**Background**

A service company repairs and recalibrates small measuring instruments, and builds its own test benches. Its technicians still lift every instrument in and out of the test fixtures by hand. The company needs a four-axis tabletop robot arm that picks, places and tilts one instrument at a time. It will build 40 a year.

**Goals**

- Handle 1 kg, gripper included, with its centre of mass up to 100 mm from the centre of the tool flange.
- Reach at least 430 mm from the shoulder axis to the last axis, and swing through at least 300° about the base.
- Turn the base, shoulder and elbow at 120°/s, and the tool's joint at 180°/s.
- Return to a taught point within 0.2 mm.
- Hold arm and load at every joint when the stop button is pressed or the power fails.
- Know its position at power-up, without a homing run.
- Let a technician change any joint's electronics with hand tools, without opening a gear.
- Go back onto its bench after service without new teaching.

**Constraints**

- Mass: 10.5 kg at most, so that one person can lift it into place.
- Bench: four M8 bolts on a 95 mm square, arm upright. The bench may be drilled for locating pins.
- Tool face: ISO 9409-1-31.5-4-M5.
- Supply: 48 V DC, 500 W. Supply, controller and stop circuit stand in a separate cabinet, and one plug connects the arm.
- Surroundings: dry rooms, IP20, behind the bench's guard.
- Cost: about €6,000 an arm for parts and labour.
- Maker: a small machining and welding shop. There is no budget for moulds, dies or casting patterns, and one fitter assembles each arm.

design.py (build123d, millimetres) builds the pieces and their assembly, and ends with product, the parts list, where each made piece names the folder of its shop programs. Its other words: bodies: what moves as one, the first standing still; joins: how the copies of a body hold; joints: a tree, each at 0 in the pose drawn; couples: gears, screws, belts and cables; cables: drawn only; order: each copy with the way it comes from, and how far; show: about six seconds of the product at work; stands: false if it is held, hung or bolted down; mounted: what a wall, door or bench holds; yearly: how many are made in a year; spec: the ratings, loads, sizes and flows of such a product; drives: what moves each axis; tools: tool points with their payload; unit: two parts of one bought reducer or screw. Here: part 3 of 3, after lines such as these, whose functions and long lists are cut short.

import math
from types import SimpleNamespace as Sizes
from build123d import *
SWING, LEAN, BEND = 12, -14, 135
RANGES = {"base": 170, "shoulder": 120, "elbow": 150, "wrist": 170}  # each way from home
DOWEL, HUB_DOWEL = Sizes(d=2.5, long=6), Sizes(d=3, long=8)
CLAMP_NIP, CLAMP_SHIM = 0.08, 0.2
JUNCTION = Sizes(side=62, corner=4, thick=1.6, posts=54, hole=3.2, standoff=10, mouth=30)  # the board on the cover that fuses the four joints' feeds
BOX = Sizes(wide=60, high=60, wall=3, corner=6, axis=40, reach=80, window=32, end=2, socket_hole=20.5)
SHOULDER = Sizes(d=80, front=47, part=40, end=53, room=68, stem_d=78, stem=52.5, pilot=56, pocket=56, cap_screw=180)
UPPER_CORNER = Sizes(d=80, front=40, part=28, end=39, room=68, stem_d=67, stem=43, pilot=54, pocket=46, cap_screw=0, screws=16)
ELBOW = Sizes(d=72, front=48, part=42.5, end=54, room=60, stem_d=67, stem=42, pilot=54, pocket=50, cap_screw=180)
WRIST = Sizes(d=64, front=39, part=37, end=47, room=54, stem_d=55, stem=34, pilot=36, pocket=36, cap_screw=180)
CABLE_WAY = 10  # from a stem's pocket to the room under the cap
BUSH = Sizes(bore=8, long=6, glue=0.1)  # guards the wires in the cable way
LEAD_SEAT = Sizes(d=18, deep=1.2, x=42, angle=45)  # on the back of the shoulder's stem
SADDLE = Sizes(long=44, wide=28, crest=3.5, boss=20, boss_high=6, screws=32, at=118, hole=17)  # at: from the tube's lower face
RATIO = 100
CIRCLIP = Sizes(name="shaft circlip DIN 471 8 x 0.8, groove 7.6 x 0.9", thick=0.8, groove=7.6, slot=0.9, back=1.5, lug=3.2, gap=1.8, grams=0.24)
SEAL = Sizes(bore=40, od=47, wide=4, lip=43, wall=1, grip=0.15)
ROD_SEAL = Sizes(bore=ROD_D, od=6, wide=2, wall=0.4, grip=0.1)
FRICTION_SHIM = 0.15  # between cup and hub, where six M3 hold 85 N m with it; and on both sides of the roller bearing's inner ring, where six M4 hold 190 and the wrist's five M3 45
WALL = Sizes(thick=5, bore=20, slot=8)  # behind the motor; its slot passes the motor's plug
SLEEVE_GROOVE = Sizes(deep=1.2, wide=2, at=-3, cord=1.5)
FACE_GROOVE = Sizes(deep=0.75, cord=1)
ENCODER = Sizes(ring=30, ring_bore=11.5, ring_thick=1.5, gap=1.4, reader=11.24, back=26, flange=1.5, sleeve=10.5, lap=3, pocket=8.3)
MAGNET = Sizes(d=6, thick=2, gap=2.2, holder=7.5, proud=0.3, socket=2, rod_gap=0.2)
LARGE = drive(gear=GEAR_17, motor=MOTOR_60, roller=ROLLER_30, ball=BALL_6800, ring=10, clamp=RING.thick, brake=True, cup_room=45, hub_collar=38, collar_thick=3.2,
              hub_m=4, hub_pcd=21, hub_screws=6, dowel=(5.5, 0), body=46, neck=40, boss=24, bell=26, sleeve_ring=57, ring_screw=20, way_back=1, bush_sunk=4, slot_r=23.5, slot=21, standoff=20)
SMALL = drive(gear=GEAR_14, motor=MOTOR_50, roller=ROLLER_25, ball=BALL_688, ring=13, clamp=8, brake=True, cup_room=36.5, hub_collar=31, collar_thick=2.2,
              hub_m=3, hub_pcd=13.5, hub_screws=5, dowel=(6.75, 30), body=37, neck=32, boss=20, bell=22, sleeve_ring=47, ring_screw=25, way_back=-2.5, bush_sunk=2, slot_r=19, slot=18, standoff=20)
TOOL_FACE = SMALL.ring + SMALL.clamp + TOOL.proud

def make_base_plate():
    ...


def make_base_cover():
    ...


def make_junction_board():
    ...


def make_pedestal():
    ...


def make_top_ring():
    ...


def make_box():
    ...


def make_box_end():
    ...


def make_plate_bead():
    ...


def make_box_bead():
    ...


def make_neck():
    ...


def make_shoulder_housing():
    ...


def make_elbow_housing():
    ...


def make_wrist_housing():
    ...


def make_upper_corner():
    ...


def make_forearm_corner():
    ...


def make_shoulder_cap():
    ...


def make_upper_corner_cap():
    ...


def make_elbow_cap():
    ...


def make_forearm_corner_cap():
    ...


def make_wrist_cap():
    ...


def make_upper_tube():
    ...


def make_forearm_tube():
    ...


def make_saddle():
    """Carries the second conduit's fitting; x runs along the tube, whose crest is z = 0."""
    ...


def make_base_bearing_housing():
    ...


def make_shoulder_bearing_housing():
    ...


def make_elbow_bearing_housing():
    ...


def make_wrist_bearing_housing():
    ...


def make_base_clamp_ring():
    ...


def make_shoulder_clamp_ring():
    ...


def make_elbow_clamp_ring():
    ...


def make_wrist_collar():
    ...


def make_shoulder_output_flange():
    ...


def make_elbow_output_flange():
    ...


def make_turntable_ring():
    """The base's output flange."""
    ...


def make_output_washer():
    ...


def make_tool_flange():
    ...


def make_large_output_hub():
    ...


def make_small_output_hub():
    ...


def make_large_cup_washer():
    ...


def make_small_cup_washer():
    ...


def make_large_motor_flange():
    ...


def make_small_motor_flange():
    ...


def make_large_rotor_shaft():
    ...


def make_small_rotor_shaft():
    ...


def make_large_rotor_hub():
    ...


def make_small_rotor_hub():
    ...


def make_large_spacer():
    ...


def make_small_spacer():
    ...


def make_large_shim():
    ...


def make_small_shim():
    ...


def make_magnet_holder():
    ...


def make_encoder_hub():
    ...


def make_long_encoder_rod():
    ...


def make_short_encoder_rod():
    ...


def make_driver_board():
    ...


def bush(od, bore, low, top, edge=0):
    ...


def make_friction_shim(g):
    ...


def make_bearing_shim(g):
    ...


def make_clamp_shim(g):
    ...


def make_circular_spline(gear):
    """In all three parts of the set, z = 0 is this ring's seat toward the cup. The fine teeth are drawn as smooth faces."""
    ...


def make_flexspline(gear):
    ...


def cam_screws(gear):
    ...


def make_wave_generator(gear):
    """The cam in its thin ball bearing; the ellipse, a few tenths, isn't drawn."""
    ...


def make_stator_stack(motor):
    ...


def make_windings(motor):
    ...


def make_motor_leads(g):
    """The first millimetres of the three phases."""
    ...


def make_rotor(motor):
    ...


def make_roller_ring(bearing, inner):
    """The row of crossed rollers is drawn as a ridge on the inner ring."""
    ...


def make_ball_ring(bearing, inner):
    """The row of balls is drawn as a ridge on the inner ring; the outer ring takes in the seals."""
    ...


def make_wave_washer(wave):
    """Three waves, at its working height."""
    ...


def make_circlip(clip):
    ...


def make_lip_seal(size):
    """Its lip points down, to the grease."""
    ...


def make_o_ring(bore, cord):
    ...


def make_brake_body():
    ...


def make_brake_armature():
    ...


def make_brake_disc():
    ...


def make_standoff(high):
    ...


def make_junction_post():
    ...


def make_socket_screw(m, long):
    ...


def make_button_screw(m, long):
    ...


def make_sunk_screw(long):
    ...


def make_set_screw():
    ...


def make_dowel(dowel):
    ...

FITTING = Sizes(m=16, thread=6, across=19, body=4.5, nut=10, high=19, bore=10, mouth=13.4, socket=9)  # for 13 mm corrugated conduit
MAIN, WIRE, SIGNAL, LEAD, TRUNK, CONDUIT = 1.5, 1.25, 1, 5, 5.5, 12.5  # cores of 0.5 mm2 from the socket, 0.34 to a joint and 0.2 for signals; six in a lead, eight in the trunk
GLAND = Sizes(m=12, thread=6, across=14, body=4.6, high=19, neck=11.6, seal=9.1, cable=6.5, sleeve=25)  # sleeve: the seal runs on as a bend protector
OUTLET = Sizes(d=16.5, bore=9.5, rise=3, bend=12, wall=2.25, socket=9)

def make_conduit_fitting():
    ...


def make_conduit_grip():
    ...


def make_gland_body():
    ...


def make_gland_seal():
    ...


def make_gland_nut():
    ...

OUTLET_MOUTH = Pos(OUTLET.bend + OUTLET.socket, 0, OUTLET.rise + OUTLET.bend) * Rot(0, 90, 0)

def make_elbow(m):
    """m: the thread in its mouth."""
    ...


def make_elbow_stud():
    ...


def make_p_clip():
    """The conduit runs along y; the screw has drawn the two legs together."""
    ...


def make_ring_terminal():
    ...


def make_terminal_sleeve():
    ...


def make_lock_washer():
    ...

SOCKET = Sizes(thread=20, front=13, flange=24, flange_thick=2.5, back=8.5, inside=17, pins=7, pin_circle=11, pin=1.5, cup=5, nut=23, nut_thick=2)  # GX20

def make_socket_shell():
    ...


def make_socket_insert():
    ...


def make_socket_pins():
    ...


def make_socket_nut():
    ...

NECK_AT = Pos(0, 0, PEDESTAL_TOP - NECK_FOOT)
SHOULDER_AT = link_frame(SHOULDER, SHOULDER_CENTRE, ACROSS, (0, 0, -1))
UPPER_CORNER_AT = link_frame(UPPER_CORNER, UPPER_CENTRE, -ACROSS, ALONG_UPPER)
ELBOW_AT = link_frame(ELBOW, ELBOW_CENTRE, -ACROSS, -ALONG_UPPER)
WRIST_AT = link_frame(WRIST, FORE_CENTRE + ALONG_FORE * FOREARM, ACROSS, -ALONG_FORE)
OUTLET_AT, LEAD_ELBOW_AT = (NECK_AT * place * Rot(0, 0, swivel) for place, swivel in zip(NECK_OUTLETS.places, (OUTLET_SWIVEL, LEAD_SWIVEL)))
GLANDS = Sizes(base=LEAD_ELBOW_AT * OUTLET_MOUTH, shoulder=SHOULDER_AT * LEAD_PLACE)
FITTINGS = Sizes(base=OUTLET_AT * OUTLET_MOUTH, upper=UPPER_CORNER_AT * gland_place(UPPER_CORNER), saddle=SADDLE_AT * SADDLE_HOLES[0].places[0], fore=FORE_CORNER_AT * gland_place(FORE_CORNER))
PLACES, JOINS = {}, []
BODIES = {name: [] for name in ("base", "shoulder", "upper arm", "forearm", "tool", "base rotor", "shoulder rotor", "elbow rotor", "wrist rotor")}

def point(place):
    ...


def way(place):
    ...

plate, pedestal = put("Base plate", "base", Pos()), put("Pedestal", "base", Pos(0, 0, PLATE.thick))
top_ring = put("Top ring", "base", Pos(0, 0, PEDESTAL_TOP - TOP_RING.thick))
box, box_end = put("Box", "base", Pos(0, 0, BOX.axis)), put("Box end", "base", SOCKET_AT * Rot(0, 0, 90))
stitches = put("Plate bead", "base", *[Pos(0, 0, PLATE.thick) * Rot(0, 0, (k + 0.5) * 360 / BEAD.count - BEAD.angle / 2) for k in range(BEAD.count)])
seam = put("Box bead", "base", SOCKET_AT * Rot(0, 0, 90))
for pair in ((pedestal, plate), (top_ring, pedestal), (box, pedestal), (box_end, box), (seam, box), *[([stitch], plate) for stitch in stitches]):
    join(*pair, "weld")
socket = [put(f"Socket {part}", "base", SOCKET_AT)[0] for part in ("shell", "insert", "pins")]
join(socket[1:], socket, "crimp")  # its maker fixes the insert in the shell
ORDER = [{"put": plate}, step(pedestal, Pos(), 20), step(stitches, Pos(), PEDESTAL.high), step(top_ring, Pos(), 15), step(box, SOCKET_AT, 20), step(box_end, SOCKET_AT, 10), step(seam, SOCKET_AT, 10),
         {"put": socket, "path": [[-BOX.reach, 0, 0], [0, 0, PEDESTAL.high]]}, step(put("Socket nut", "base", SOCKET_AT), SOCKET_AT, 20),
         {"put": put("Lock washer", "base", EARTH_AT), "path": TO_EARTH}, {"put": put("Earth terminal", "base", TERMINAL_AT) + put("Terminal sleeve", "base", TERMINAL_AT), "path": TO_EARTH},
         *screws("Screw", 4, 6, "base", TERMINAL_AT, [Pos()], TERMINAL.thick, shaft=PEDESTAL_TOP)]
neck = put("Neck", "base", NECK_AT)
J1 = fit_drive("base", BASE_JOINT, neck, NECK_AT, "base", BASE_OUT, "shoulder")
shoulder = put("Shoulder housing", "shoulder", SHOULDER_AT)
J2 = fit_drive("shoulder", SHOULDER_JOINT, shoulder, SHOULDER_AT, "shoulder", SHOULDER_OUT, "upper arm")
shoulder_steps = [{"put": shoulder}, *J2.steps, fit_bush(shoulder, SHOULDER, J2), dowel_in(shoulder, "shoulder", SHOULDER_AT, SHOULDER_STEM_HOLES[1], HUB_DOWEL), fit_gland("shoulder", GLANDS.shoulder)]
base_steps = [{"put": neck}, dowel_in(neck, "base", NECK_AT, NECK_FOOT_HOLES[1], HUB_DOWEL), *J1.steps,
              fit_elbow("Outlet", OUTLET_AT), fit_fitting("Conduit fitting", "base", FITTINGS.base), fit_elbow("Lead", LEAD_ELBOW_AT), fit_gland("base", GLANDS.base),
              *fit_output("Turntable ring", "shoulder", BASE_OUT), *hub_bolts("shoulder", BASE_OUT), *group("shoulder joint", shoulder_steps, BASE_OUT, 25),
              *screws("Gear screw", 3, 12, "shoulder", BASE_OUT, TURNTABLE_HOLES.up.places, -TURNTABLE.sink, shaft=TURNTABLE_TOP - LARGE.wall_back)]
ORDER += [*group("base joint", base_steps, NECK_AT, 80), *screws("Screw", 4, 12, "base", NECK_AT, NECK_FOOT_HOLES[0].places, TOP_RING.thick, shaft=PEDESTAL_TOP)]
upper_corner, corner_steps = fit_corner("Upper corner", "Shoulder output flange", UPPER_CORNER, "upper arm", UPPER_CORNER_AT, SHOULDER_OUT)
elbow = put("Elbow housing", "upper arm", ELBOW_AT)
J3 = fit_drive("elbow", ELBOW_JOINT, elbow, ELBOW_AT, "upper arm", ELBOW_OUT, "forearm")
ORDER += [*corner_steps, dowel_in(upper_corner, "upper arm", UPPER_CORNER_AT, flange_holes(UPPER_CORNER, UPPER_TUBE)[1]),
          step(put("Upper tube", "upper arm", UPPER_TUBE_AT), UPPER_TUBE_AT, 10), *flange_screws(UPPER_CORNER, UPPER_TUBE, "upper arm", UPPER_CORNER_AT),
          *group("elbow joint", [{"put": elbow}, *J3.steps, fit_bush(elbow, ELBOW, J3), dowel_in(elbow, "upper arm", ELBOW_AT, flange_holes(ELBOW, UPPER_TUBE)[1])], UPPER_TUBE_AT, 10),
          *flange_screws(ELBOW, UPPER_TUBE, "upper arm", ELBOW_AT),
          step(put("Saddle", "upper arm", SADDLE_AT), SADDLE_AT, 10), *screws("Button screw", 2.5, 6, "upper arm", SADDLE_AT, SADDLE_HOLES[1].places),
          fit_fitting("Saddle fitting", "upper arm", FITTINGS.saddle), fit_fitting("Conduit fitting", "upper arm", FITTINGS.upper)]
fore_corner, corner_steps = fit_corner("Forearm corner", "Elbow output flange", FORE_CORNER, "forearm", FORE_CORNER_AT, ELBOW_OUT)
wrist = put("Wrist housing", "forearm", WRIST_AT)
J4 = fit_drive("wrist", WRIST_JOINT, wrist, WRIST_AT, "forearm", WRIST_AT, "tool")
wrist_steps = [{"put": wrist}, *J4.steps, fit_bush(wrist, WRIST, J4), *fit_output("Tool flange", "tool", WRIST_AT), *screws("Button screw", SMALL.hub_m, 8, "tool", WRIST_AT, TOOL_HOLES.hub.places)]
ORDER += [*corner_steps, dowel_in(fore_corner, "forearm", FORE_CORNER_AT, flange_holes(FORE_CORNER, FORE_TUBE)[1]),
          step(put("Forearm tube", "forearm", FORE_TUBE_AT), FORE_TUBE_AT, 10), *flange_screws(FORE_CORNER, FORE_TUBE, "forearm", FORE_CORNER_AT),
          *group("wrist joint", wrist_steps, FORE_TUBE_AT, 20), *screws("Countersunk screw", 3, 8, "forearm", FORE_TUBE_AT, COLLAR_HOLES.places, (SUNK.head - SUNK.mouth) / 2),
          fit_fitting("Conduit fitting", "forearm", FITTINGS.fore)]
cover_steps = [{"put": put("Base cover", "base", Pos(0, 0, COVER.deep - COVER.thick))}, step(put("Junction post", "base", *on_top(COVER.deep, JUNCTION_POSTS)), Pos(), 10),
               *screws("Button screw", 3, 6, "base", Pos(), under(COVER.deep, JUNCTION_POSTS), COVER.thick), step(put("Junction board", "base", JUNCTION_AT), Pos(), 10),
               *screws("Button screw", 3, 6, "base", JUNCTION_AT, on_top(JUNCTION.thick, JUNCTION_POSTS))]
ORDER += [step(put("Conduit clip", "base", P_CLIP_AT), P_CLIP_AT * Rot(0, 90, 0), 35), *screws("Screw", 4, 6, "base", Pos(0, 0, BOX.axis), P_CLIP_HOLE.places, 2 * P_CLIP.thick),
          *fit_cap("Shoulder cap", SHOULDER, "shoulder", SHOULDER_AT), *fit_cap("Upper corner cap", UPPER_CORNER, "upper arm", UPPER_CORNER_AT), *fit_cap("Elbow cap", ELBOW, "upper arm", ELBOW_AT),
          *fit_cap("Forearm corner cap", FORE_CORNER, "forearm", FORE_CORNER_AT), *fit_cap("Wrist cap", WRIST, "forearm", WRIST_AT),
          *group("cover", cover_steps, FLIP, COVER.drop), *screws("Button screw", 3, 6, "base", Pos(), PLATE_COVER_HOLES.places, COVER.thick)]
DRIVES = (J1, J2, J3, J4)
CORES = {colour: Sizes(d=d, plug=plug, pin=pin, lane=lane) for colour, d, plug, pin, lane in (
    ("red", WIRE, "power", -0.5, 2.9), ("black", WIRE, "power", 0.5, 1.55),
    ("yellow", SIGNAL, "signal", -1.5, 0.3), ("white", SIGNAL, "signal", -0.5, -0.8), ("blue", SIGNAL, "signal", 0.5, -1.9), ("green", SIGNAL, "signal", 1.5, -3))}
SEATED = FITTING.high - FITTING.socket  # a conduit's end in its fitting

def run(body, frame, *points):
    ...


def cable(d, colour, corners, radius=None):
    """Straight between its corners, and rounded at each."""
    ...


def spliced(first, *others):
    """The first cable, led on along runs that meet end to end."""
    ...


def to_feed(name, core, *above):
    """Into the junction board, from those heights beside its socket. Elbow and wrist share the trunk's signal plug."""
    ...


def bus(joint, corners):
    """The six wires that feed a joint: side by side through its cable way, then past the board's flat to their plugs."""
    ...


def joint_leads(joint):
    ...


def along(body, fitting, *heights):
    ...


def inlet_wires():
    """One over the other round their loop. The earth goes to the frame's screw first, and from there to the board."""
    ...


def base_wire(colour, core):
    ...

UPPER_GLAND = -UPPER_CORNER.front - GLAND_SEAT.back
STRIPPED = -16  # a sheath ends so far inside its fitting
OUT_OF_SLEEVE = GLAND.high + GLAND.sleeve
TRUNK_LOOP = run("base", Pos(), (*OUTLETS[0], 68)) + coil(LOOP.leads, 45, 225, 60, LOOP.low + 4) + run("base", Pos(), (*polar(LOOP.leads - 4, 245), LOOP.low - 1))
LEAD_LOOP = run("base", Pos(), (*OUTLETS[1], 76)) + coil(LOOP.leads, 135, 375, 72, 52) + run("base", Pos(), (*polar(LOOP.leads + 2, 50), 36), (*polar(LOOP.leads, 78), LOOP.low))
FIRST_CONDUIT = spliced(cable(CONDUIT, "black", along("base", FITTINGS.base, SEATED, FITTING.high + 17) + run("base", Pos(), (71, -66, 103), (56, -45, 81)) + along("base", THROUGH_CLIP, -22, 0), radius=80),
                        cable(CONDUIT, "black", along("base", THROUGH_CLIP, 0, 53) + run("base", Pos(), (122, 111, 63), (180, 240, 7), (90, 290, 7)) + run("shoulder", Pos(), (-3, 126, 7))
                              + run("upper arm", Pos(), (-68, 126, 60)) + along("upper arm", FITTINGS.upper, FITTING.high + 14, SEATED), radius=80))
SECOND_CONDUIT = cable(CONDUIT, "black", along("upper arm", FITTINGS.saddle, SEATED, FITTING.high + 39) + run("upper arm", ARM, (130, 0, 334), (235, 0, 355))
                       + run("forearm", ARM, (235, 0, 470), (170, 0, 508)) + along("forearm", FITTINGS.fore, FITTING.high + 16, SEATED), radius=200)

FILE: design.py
CABLES = [
    # In the pedestal: from the socket to the junction board, and from there to the base's board, the shoulder's lead and the trunk
    *inlet_wires(),
    *[base_wire(colour, core) for colour, core in CORES.items()],
    *[cable(core.d, colour, to_feed("shoulder", core)[::-1] + LEAD_LOOP[-1:]) for colour, core in CORES.items()],
    *[cable(core.d, colour, to_feed(name, core)[::-1] + TRUNK_LOOP[-1:]) for name in ("elbow", "wrist") for colour, core in CORES.items() if name == "elbow" or core.plug == "power"],
    cable(LEAD, "black", LEAD_LOOP[::-1] + along("base", LEAD_ELBOW_AT, OUTLET.rise + OUTLET.bend) + along("base", GLANDS.base, GLAND.high)),
    # The shoulder's lead hangs in a loop behind the neck: 460 mm between its bend protectors, so that it flexes at about eight diameters or more over the base's range
    cable(LEAD, "black", along("base", GLANDS.base, GLAND.high, OUT_OF_SLEEVE + 32) + run("base", Pos(), (116, 103, 70), (186, 121, 88), (181, 192, 54), (106, 188, 42))
          + along("shoulder", GLANDS.shoulder, OUT_OF_SLEEVE + 25, -GLAND.thread), radius=60),
    *bus(J2, along("shoulder", GLANDS.shoulder, -GLAND.thread) + run("shoulder", SHOULDER_AT, (LEAD_SEAT.x, 0, -SHOULDER.front), (LEAD_SEAT.x, 0, LARGE.wires))),
    # The trunk, through the first conduit to the upper corner, and from there the elbow's wires
    FIRST_CONDUIT,
    spliced(cable(TRUNK, "grey", TRUNK_LOOP[::-1] + along("base", OUTLET_AT, OUTLET.rise + OUTLET.bend) + along("base", FITTINGS.base, SEATED), radius=3 * TRUNK),
            FIRST_CONDUIT, cable(TRUNK, "grey", along("upper arm", FITTINGS.upper, SEATED, STRIPPED))),
    *bus(J3, along("upper arm", FITTINGS.upper, STRIPPED) + run("upper arm", UPPER_CORNER_AT, (0, 0, UPPER_GLAND - 5)) + run("upper arm", ELBOW_AT, (2 * ELBOW.stem, 0, LARGE.wires))),
    # The wrist's lead, through the second conduit to the forearm's corner, and from there the wrist's wires
    SECOND_CONDUIT,
    spliced(cable(LEAD, "grey", along("upper arm", FITTINGS.upper, STRIPPED) + run("upper arm", UPPER_CORNER_AT, (UPPER_CORNER.stem + SADDLE.at, 0, UPPER_GLAND + 2)) + along("upper arm", FITTINGS.saddle, SEATED)),
            SECOND_CONDUIT, cable(LEAD, "grey", along("forearm", FITTINGS.fore, SEATED, STRIPPED))),
    *bus(J4, along("forearm", FITTINGS.fore, STRIPPED) + run("forearm", WRIST_AT, (2 * WRIST.stem, 0, SMALL.wires))),
    *[lead for joint in DRIVES for lead in joint_leads(joint)],
]


def copies(name, piece):
    return [place * piece for place in PLACES[name]]


if __name__ == "__main__":
    assembly = Compound(children=[
        *copies("Base plate", make_base_plate()),  # Base plate
        *copies("Base cover", make_base_cover()),  # Base cover
        *copies("Pedestal", make_pedestal()),  # Pedestal
        *copies("Top ring", make_top_ring()),  # Top ring
        *copies("Box", make_box()),  # Box
        *copies("Box end", make_box_end()),  # Box end
        *copies("Neck", make_neck()),  # Neck
        *copies("Shoulder housing", make_shoulder_housing()),  # Shoulder housing
        *copies("Upper corner", make_upper_corner()),  # Upper corner
        *copies("Elbow housing", make_elbow_housing()),  # Elbow housing
        *copies("Forearm corner", make_forearm_corner()),  # Forearm corner
        *copies("Wrist housing", make_wrist_housing()),  # Wrist housing
        *copies("Turntable ring", make_turntable_ring()),  # Turntable ring
        *copies("Base bearing housing", make_base_bearing_housing()),  # Base bearing housing
        *copies("Base clamp ring", make_base_clamp_ring()),  # Base clamp ring
        *copies("Shoulder bearing housing", make_shoulder_bearing_housing()),  # Shoulder bearing housing
        *copies("Elbow bearing housing", make_elbow_bearing_housing()),  # Elbow bearing housing
        *copies("Shoulder cap", make_shoulder_cap()),  # Shoulder cap
        *copies("Upper corner cap", make_upper_corner_cap()),  # Upper corner cap
        *copies("Elbow cap", make_elbow_cap()),  # Elbow cap
        *copies("Forearm corner cap", make_forearm_corner_cap()),  # Forearm corner cap
        *copies("Wrist cap", make_wrist_cap()),  # Wrist cap
        *copies("Shoulder clamp ring", make_shoulder_clamp_ring()),  # Shoulder clamp ring
        *copies("Elbow clamp ring", make_elbow_clamp_ring()),  # Elbow clamp ring
        *copies("Wrist bearing housing", make_wrist_bearing_housing()),  # Wrist bearing housing
        *copies("Wrist collar", make_wrist_collar()),  # Wrist collar
        *copies("Shoulder output flange", make_shoulder_output_flange()),  # Shoulder output flange
        *copies("Elbow output flange", make_elbow_output_flange()),  # Elbow output flange
        *copies("Upper tube", make_upper_tube()),  # Upper tube
        *copies("Forearm tube", make_forearm_tube()),  # Forearm tube
        *copies("Large motor flange", make_large_motor_flange()),  # Large motor flange
        *copies("Small motor flange", make_small_motor_flange()),  # Small motor flange
        *copies("Large rotor hub", make_large_rotor_hub()),  # Large rotor hub
        *copies("Small rotor hub", make_small_rotor_hub()),  # Small rotor hub
        *copies("Saddle", make_saddle()),  # Saddle
        *copies("Large output hub", make_large_output_hub()),  # Large output hub
        *copies("Small output hub", make_small_output_hub()),  # Small output hub
        *copies("Large rotor shaft", make_large_rotor_shaft()),  # Large rotor shaft
        *copies("Small rotor shaft", make_small_rotor_shaft()),  # Small rotor shaft
        *copies("Large cup washer", make_large_cup_washer()),  # Large cup washer
        *copies("Small cup washer", make_small_cup_washer()),  # Small cup washer
        *copies("Output washer", make_output_washer()),  # Output washer
        *copies("Large spacer", make_large_spacer()),  # Large spacer
        *copies("Small spacer", make_small_spacer()),  # Small spacer
        *copies("Tool flange", make_tool_flange()),  # Tool flange
        *copies("Long encoder rod", make_long_encoder_rod()),  # Long encoder rod
        *copies("Short encoder rod", make_short_encoder_rod()),  # Short encoder rod
        *copies("Encoder hub", make_encoder_hub()),  # Encoder hub
        *copies("Magnet holder", make_magnet_holder()),  # Magnet holder
        *copies("Driver board", make_driver_board()),  # Driver board
        *copies("Junction board", make_junction_board()),  # Junction board
        *copies("Plate bead", make_plate_bead()),  # Plate bead
        *copies("Box bead", make_box_bead()),  # Box bead
        *copies("Large friction shim", make_friction_shim(LARGE)),  # Large friction shim
        *copies("Large bearing shim", make_bearing_shim(LARGE)),  # Large bearing shim
        *copies("Large clamp shim", make_clamp_shim(LARGE)),  # Large clamp shim
        *copies("Large circular spline", make_circular_spline(LARGE.gear)),  # Large circular spline
        *copies("Large flexspline", make_flexspline(LARGE.gear)),  # Large flexspline
        *copies("Large wave generator", make_wave_generator(LARGE.gear)),  # Large wave generator
        *copies("Large stator stack", make_stator_stack(LARGE.motor)),  # Large stator stack
        *copies("Large windings", make_windings(LARGE.motor)),  # Large windings
        *copies("Large rotor", make_rotor(LARGE.motor)),  # Large rotor
        *copies("Large motor leads", make_motor_leads(LARGE)),  # Large motor leads
        *copies("Large roller outer ring", make_roller_ring(LARGE.roller, inner=False)),  # Large roller outer ring
        *copies("Large roller inner ring", make_roller_ring(LARGE.roller, inner=True)),  # Large roller inner ring
        *copies("Large ball outer ring", make_ball_ring(LARGE.ball, inner=False)),  # Large ball outer ring
        *copies("Large ball inner ring", make_ball_ring(LARGE.ball, inner=True)),  # Large ball inner ring
        *copies("Large wave washer", make_wave_washer(LARGE.ball.wave)),  # Large wave washer
        *copies("Large shim", make_large_shim()),  # Large shim
        *copies("Large face O-ring", make_o_ring(LARGE.face_ring, FACE_GROOVE.cord)),  # Large face O-ring
        *copies("Large sleeve O-ring", make_o_ring(LARGE.sleeve_ring, SLEEVE_GROOVE.cord)),  # Large sleeve O-ring
        *copies("Standoff 20", make_standoff(LARGE.standoff)),  # Standoff 20
        *copies("Small friction shim", make_friction_shim(SMALL)),  # Small friction shim
        *copies("Small bearing shim", make_bearing_shim(SMALL)),  # Small bearing shim
        *copies("Small clamp shim", make_clamp_shim(SMALL)),  # Small clamp shim
        *copies("Small circular spline", make_circular_spline(SMALL.gear)),  # Small circular spline
        *copies("Small flexspline", make_flexspline(SMALL.gear)),  # Small flexspline
        *copies("Small wave generator", make_wave_generator(SMALL.gear)),  # Small wave generator
        *copies("Small stator stack", make_stator_stack(SMALL.motor)),  # Small stator stack
        *copies("Small windings", make_windings(SMALL.motor)),  # Small windings
        *copies("Small rotor", make_rotor(SMALL.motor)),  # Small rotor
        *copies("Small motor leads", make_motor_leads(SMALL)),  # Small motor leads
        *copies("Small roller outer ring", make_roller_ring(SMALL.roller, inner=False)),  # Small roller outer ring
        *copies("Small roller inner ring", make_roller_ring(SMALL.roller, inner=True)),  # Small roller inner ring
        *copies("Small ball outer ring", make_ball_ring(SMALL.ball, inner=False)),  # Small ball outer ring
        *copies("Small ball inner ring", make_ball_ring(SMALL.ball, inner=True)),  # Small ball inner ring
        *copies("Small wave washer", make_wave_washer(SMALL.ball.wave)),  # Small wave washer
        *copies("Small shim", make_small_shim()),  # Small shim
        *copies("Small face O-ring", make_o_ring(SMALL.face_ring, FACE_GROOVE.cord)),  # Small face O-ring
        *copies("Small sleeve O-ring", make_o_ring(SMALL.sleeve_ring, SLEEVE_GROOVE.cord)),  # Small sleeve O-ring
        *copies("Junction post", make_junction_post()),  # Junction post
        *copies("Brake body", make_brake_body()),  # Brake body
        *copies("Brake armature", make_brake_armature()),  # Brake armature
        *copies("Brake disc", make_brake_disc()),  # Brake disc
        *copies("Rotor encoder ring", bush(ENCODER.ring, ENCODER.ring_bore, 0, ENCODER.ring_thick)),  # Rotor encoder ring
        *copies("Output encoder magnet", bush(MAGNET.d, 0, 0, MAGNET.thick)),  # Output encoder magnet
        *copies("Lip seal", make_lip_seal(SEAL)),  # Lip seal
        *copies("Rod seal", make_lip_seal(ROD_SEAL)),  # Rod seal
        *copies("Circlip", make_circlip(CIRCLIP)),  # Circlip
        *copies("Cable bush", bush(CABLE_WAY, BUSH.bore, 0, BUSH.long, 0.3)),  # Cable bush
        *copies("Conduit fitting", make_conduit_fitting()),  # Conduit fitting
        *copies("Saddle fitting", make_conduit_fitting()),  # Saddle fitting
        *copies("Conduit grip", make_conduit_grip()),  # Conduit grip
        *copies("Gland body", make_gland_body()),  # Gland body
        *copies("Gland seal", make_gland_seal()),  # Gland seal
        *copies("Gland nut", make_gland_nut()),  # Gland nut
        *copies("Outlet elbow", make_elbow(FITTING.m)),  # Outlet elbow
        *copies("Outlet stud", make_elbow_stud()),  # Outlet stud
        *copies("Lead elbow", make_elbow(GLAND.m)),  # Lead elbow
        *copies("Lead stud", make_elbow_stud()),  # Lead stud
        *copies("Conduit clip", make_p_clip()),  # Conduit clip
        *copies("Earth terminal", make_ring_terminal()),  # Earth terminal
        *copies("Terminal sleeve", make_terminal_sleeve()),  # Terminal sleeve
        *copies("Lock washer", make_lock_washer()),  # Lock washer
        *copies("Socket shell", make_socket_shell()),  # Socket shell
        *copies("Socket insert", make_socket_insert()),  # Socket insert
        *copies("Socket pins", make_socket_pins()),  # Socket pins
        *copies("Socket nut", make_socket_nut()),  # Socket nut
        *copies("Button screw M2.5x10", make_button_screw(2.5, 10)),  # Button screw M2.5x10
        *copies("Button screw M2.5x5", make_button_screw(2.5, 5)),  # Button screw M2.5x5
        *copies("Button screw M2.5x6", make_button_screw(2.5, 6)),  # Button screw M2.5x6
        *copies("Button screw M3x12", make_button_screw(3, 12)),  # Button screw M3x12
        *copies("Button screw M3x6", make_button_screw(3, 6)),  # Button screw M3x6
        *copies("Button screw M3x8", make_button_screw(3, 8)),  # Button screw M3x8
        *copies("Countersunk screw M3x8", make_sunk_screw(8)),  # Countersunk screw M3x8
        *copies("Dowel 2.5x6", make_dowel(DOWEL)),  # Dowel 2.5x6

        *copies("Dowel 3x8", make_dowel(HUB_DOWEL)),  # Dowel 3x8
        *copies("Gear screw M3x12", make_socket_screw(3, 12)),  # Gear screw M3x12
        *copies("Gear screw M3x16", make_socket_screw(3, 16)),  # Gear screw M3x16
        *copies("Gear screw M4x20", make_socket_screw(4, 20)),  # Gear screw M4x20
        *copies("Grease plug M3x4", make_set_screw()),  # Grease plug M3x4
        *copies("Screw M2.5x10", make_socket_screw(2.5, 10)),  # Screw M2.5x10
        *copies("Screw M2.5x12", make_socket_screw(2.5, 12)),  # Screw M2.5x12
        *copies("Screw M2.5x16", make_socket_screw(2.5, 16)),  # Screw M2.5x16
        *copies("Screw M2.5x20", make_socket_screw(2.5, 20)),  # Screw M2.5x20
        *copies("Screw M2.5x8", make_socket_screw(2.5, 8)),  # Screw M2.5x8
        *copies("Screw M3x20", make_socket_screw(3, 20)),  # Screw M3x20
        *copies("Screw M3x25", make_socket_screw(3, 25)),  # Screw M3x25
        *copies("Screw M3x8", make_socket_screw(3, 8)),  # Screw M3x8
        *copies("Screw M4x12", make_socket_screw(4, 12)),  # Screw M4x12
        *copies("Screw M4x6", make_socket_screw(4, 6)),  # Screw M4x6
        *copies("Set screw M3x4", make_set_screw()),  # Set screw M3x4
    ])

ORANGE, POLISHED, BLACK, SILVER, POWDER = "#cf5f1c anodised aluminium", "#b8480e polished anodised aluminium", "#222226 anodised aluminium", "aluminium", "black powder paint"


def made(names, material, finish):
    return {name: {"folder": name.lower().replace(" ", "_"), "material": material, "finish": finish} for name in names}


def bought(name, material, finish, grams, **more):
    return {"bought": name, "material": material, "finish": finish, "grams": grams, **more}


def thread(male, d, pitch, place, long):
    return {"male": male, "d": d, "pitch": pitch, "from": point(place), "to": point(place * Pos(0, 0, -long))}


def drive_parts(size, g):
    gear, motor = g.gear, g.motor
    return {
        f"{size} circular spline": bought(gear.name, "cast iron", "grey steel", gear.grams[0]),
        f"{size} flexspline": bought(gear.name, "alloy steel", "bright steel", gear.grams[1]),
        f"{size} wave generator": bought(gear.name, "bearing steel", "bright steel", gear.grams[2], threads=[thread(False, 3, 0.5, place, (gear.hub - gear.shaft) / 2) for place in cam_screws(gear)]),
        f"{size} friction shim": bought(f"diamond-coated friction shim {gear.boss} x {gear.bore + 0.2} x {FRICTION_SHIM}, six holes on {gear.boss_pcd}", "spring steel", "nickel", 0.5 if g is LARGE else 0.3),
        f"{size} bearing shim": bought(f"diamond-coated friction shim {g.hub_collar} x {g.roller.bore + 0.1} x {FRICTION_SHIM}", "spring steel", "nickel", 0.5 if g is LARGE else 0.3),
        f"{size} clamp shim": bought(f"shim ring {g.roller.shim_bore} x {g.roller.od} x {CLAMP_SHIM}, picked from a set", "spring steel", "steel", 1.2 if g is LARGE else 0.55),
        f"{size} stator stack": bought(motor.name, "laminated silicon steel", "steel", motor.grams[0]),
        f"{size} windings": bought(motor.name, "copper, potted", "copper", motor.grams[1]),
        f"{size} rotor": bought(motor.name, "steel ring with neodymium magnets", "nickel", motor.grams[2]),
        f"{size} motor leads": bought(motor.name, "copper wire in ptfe", "white plastic", motor.grams[3]),
        f"{size} roller outer ring": bought(g.roller.name, "bearing steel", "ground steel", g.roller.grams[0]),
        f"{size} roller inner ring": bought(g.roller.name, "bearing steel", "ground steel", g.roller.grams[1]),
        f"{size} ball outer ring": bought(g.ball.name, "bearing steel", "ground steel", g.ball.grams[0]),
        f"{size} ball inner ring": bought(g.ball.name, "bearing steel", "ground steel", g.ball.grams[1]),
        f"{size} wave washer": bought(g.ball.wave.name, "spring steel", "bright steel", g.ball.wave.grams, flexible=True),
        f"{size} shim": bought(f"shim ring {g.ball.bore} x {g.ball.bore + 2} x 1", "spring steel", "steel", 0.25),
        f"{size} face O-ring": {"bought": f"ORING {g.face_ring}x{FACE_GROOVE.cord}"},
        f"{size} sleeve O-ring": {"bought": f"ORING {g.sleeve_ring}x{SLEEVE_GROOVE.cord}"},
        f"Standoff {g.standoff}": bought(f"male-female hexagon standoff M2.5 x {g.standoff} + 5, 5 across flats, brass", "brass", "brass", round(0.18 * g.standoff, 1),
                                         threads=[thread(True, 2.5, 0.45, Pos(), WALL.thick), thread(False, 2.5, 0.45, Pos(0, 0, g.standoff), 5)]),
    }


def elbow_parts(name, m, grams):
    unit = f"positionable elbow 90 degrees, M{GLAND.m} x 1.5 hexagon socket stud to M{m} x 1.5, brass"
    return {f"{name} elbow": bought(unit, "brass", "black paint", grams, threads=[thread(False, m, 1.5, OUTLET_MOUTH, FITTING.thread + 1)]),
            f"{name} stud": bought(unit, "brass", "nickel", 5.8, threads=[thread(True, GLAND.m, 1.5, Pos(), GLAND.thread)])}


# Every screw but the earth's is set in medium thread locker; the grease plugs in thread sealant.
STANDARDS = {"Screw": "ISO4762 {}", "Gear screw": "ISO4762 {} 12.9", "Button screw": "ISO7380 {}", "Countersunk screw": "ISO10642 {}", "Set screw": "ISO4026 {}", "Grease plug": "ISO4026 {}", "Dowel": "ISO2338 {}"}
HARDENED = ("Gear screw", "Set screw", "Grease plug")  # the others are A2
BRAKE_NAME = "spring-applied brake 0.32 N m, 48 V 5 W, bore 7, 38 x 12, flange"
GLAND_NAME = "brass cable gland M12 x 1.5 with a rubber bend protector, cable 4 to 5.5 mm, IP65"
TERMINAL_NAME = "crimp ring terminal M4, red, 0.5-1.5 mm2"
SOCKET_NAME = "48 V DC power inlet: GX aviation connector, 20 mm panel socket, 8 pins, 5 A"
FITTING_NAME = "conduit fitting M16 x 1.5 for 13 mm corrugated conduit, with a cable grip 4 to 6 mm"
FILLER_NAME = "MIG filler wire G3Si1, as laid"
HOME = {"base": SWING, "shoulder": LEAN, "elbow": BEND, "wrist": 0}
AXES = {"base": NECK_AT, "shoulder": ELBOW_AT, "elbow": ELBOW_AT, "wrist": ELBOW_AT}  # the three level axes count forward

product = {
    "name": "Four-axis tabletop robot arm",
    "yearly": 40,
    "pieces": {
        **made(["Base plate", "Base cover", "Pedestal", "Top ring", "Box", "Box end"], "mild steel S235", POWDER),
        **made(["Neck", "Shoulder housing", "Upper corner", "Elbow housing", "Forearm corner", "Wrist housing"], "aluminium 6061-T6", ORANGE),
        **made(["Turntable ring", "Shoulder bearing housing", "Elbow bearing housing"], "aluminium 6061-T6", POLISHED),
        **made(["Shoulder cap", "Upper corner cap", "Elbow cap", "Forearm corner cap", "Wrist cap", "Shoulder clamp ring", "Elbow clamp ring", "Wrist bearing housing", "Wrist collar",
                "Shoulder output flange", "Elbow output flange", "Base bearing housing", "Base clamp ring"], "aluminium 6061-T6", BLACK),
        **made(["Upper tube", "Forearm tube", "Large motor flange", "Small motor flange", "Large rotor hub", "Small rotor hub"], "aluminium 6061-T6", SILVER),
        **made(["Saddle"], "aluminium 6061-T6", "#8a8f94 anodised aluminium"),
        **made(["Large output hub", "Small output hub", "Large rotor shaft", "Small rotor shaft"], "alloy steel 42CrMo4", "steel"),
        **made(["Large cup washer", "Small cup washer", "Output washer"], "stainless steel 304", "stainless steel"),
        **made(["Tool flange", "Long encoder rod", "Short encoder rod", "Large spacer", "Small spacer"], "stainless steel 303", "stainless steel"),
        **made(["Encoder hub", "Magnet holder"], "brass C360", "brass"),
        **made(["Driver board", "Junction board"], "FR4", "green"),
        **drive_parts("Large", LARGE),
        **drive_parts("Small", SMALL),
        "Brake body": bought(BRAKE_NAME, "mild steel S235", "zinc steel", 58),
        "Brake armature": bought(BRAKE_NAME, "mild steel S235", "nitrided grey steel", 13),
        "Brake disc": bought(BRAKE_NAME, "steel hub, aluminium disc with linings", "black linings", 5),
        "Rotor encoder ring": bought("nonius encoder magnet disc 30 x 11.5 x 1.5, 32 and 31 pole pairs", "ferrite on steel", "dark grey", 4.5),
        "Output encoder magnet": bought("diametric encoder disc magnet 6 x 2, N35SH", "neodymium", "nickel", 0.4),
        "Circlip": bought(CIRCLIP.name, "spring steel", "blackened spring steel", CIRCLIP.grams, flexible=True),
        "Rod seal": bought("rotary shaft seal 3 x 6 x 2, single lip, nbr", "rubber NBR", "black rubber", 0.04),
        "Lip seal": bought("rotary shaft seal 40 x 47 x 4, single lip, nbr", "rubber NBR", "black rubber", 3.3),
        **{name: bought(FITTING_NAME, "brass", finish, 28, threads=[thread(True, FITTING.m, 1.5, Pos(), FITTING.thread)]) for name, finish in (("Conduit fitting", "nickel"), ("Saddle fitting", "black paint"))},
        "Conduit grip": bought(FITTING_NAME, "rubber NBR", "black rubber", 0.6),
        "Gland body": bought(GLAND_NAME, "brass", "nickel", 8.7, threads=[thread(True, GLAND.m, 1.5, Pos(), GLAND.thread)]),
        "Gland seal": bought(GLAND_NAME, "rubber", "black rubber", 1.2),
        "Gland nut": bought(GLAND_NAME, "brass", "nickel", 5.7),
        **elbow_parts("Outlet", FITTING.m, 37),
        **elbow_parts("Lead", GLAND.m, 33),
        "Conduit clip": bought("nylon P-clip 12 mm, 10 wide, M4, black", "PA6", "black plastic", 1),
        "Earth terminal": bought(TERMINAL_NAME, "copper, tinned", "tin", 0.56),
        "Terminal sleeve": bought(TERMINAL_NAME, "PVC", "red plastic", 0.08),
        "Lock washer": bought("serrated lock washer DIN 6798 A, M4", "spring steel", "zinc steel", 0.13),
        "Socket shell": bought(SOCKET_NAME, "zinc alloy, nickel plated", "nickel", 14.9, threads=[thread(True, SOCKET.thread, 1, Pos(0, 0, SOCKET.front), SOCKET.front)]),
        "Socket insert": bought(SOCKET_NAME, "phenolic", "black plastic", 2.4),
        "Socket pins": bought(SOCKET_NAME, "brass, silver plated", "brass", 2.2),
        "Socket nut": bought(SOCKET_NAME, "brass, nickel plated", "nickel", 2.4, threads=[thread(False, SOCKET.thread, 1, Pos(0, 0, BOX.end + SOCKET.nut_thick), SOCKET.nut_thick)]),
        "Cable bush": bought(f"plain bush {BUSH.bore} x {CABLE_WAY} x {BUSH.long}, nylon", "PA6", "white plastic", 0.2),
        "Junction post": bought(f"hexagon standoff M3 x {JUNCTION.standoff}, female-female, 5.5 across flats, brass", "brass", "brass", 1.7, threads=[thread(False, 3, 0.5, Pos(0, 0, JUNCTION.standoff), JUNCTION.standoff)]),
        "Plate bead": bought(FILLER_NAME, "mild steel S235", POWDER, 0.9),
        "Box bead": bought(FILLER_NAME, "mild steel S235", POWDER, 4.5),
        **{name: {"bought": STANDARDS[kind].format(size), "finish": "blackened steel" if kind in HARDENED else "stainless steel"}
           for name in PLACES for kind, _, size in [name.rpartition(" ")] if kind in STANDARDS},
    },
    "bodies": BODIES,
    "joins": JOINS,
    "joints": [
        *[{"name": d.name, "type": "hinge", "on": d.fixed, "moves": d.moving, "at": point(d.at), "axis": way(AXES[d.name]),
           "range": [-RANGES[d.name] - HOME[d.name], RANGES[d.name] - HOME[d.name]]} for d in DRIVES],
        *[{"name": d.name + " rotor", "type": "hinge", "on": d.fixed, "moves": d.name + " rotor", "at": point(d.at), "axis": way(AXES[d.name])} for d in DRIVES],
    ],
    # Rated and peak are the gears'; the motors could give 35 and 15 N m all day. A brake holds 32 N m at the joint, and the gear's friction adds to that.
    "couples": [{"follows": d.name + " rotor", "drive": d.name, "ratio": -RATIO, "between": d.gear, "unit": True} for d in DRIVES],
    "drives": [{"joint": d.name, "by": d.motor, "rated": d.g.gear.rated, "peak": d.g.gear.peak, "speed": 120 if d.g is LARGE else 180, "brake": d.g.brake} for d in DRIVES],
    "tools": [{"on": "Tool flange-1", "at": point(WRIST_AT * Pos(0, 0, TOOL_FACE)), "payload_kg": 1}],
    # Rails: 48 V from a 500 W supply in the controller's cabinet, fused at 10 A; the controller keeps the four joints' sum under that. The braking resistor is there too,
    #   on the arm's side of the contactor, and cuts in at 50 V. Each driver board makes 5 V, 0.3 A (rotor encoder) and 3.3 V, 0.2 A (controller, output encoder, CAN).
    # STOP: 48 V, 0.5 A, through a contact of its own in the stop button, and in teaching through the enabling switch too. It alone feeds the brakes' coils and holds the gate drivers enabled, so that pressing the button,
    #   or a broken wire, shuts the bridges and drops the brakes whatever the processors do. A second contact opens the rail's contactor.
    # The GX20 socket brings in 48 V and 0 V on two pins each, STOP, the CAN pair and the earth, to which the cabinet ties 0 V. The junction board gives each joint's 4.5 A a T5 A fuse
    #   and STOP one of 1 A, damps the rail with 220 uF, and ends the CAN pair. A joint's power cores and plugs bear 5 A.
    # Earth: from the socket to a ring terminal, on a serrated washer and a bare spot of the top ring; from there by the junction board and each lead's sixth core to a plated hole
    #   of each driver board, whose brass standoff stands in a bare thread of the housing. Bare pilots pass it on to tubes and corners.
    # Over 56 to 59 V, as when a fuse or plug opens while a joint slows down, its board shuts its own bridge and brake; that is 4 V clear of normal braking, and filtered against ripple.
    #   A 1500 W diode holds what is left under 78 V, and the chips bear 80 V or more.
    # Base: six wires straight to its board. Shoulder: the thin black lead, then six wires through its stem.
    # Elbow: the trunk in the first conduit, then six wires up the upper tube. Wrist: the trunk, then a lead through the second conduit. STOP, CAN and earth branch in the upper corner.
    # Each cable is cut and crimped on the bench, and pulled through the fittings and bushes; its contacts are then clicked into a power and a signal plug at each end.
    # The trunk and the two leads are robot cable that bears 360 degrees of twist a metre each way; their grips are closed at the middle of their twist.
    # Each motor: three phase leads to its board's bridge (100 V MOSFETs, two 6.5 A contacts a phase), which is timed by the rotor's encoder.
    #   The gear's peak takes 8.5 A of a large motor and 6.1 A of the small one; the boards limit them to that.
    # Each brake: two leads, from STOP to its board's low-side switch, 48 V, 0.1 A; the coil's current dies against 38 V, in a third of a plain diode's time.
    # Both encoders of a joint are chips under its board; both are absolute, so no axis needs homing.
    # The conduits are corrugated, and every lead ends in a keyed plug; they are drawn as smooth cables that end in the boards' sockets
    "cables": CABLES,
    "order": ORDER,
    "show": [
        {"move": {"base": -30, "shoulder": 60, "elbow": -45, "wrist": -90}, "seconds": 1.5},
        {"move": {"base": 10, "shoulder": 20, "elbow": -80, "wrist": 0}, "seconds": 1},
        {"move": {"base": 60, "shoulder": 65, "elbow": -60, "wrist": 100}, "seconds": 1.5},
        {"move": {"base": 0, "shoulder": 0, "elbow": 0, "wrist": 0}, "seconds": 2},
    ],
    "stands": False,
    "mounted": ["Base plate-1"],
    "spec": {"grams": 9200, "volts": 48, "watts": 500, "ip": 20, "mates": [["Base plate-1", "holes 95"], ["Tool flange-1", "PCD 31.5"]]},
}
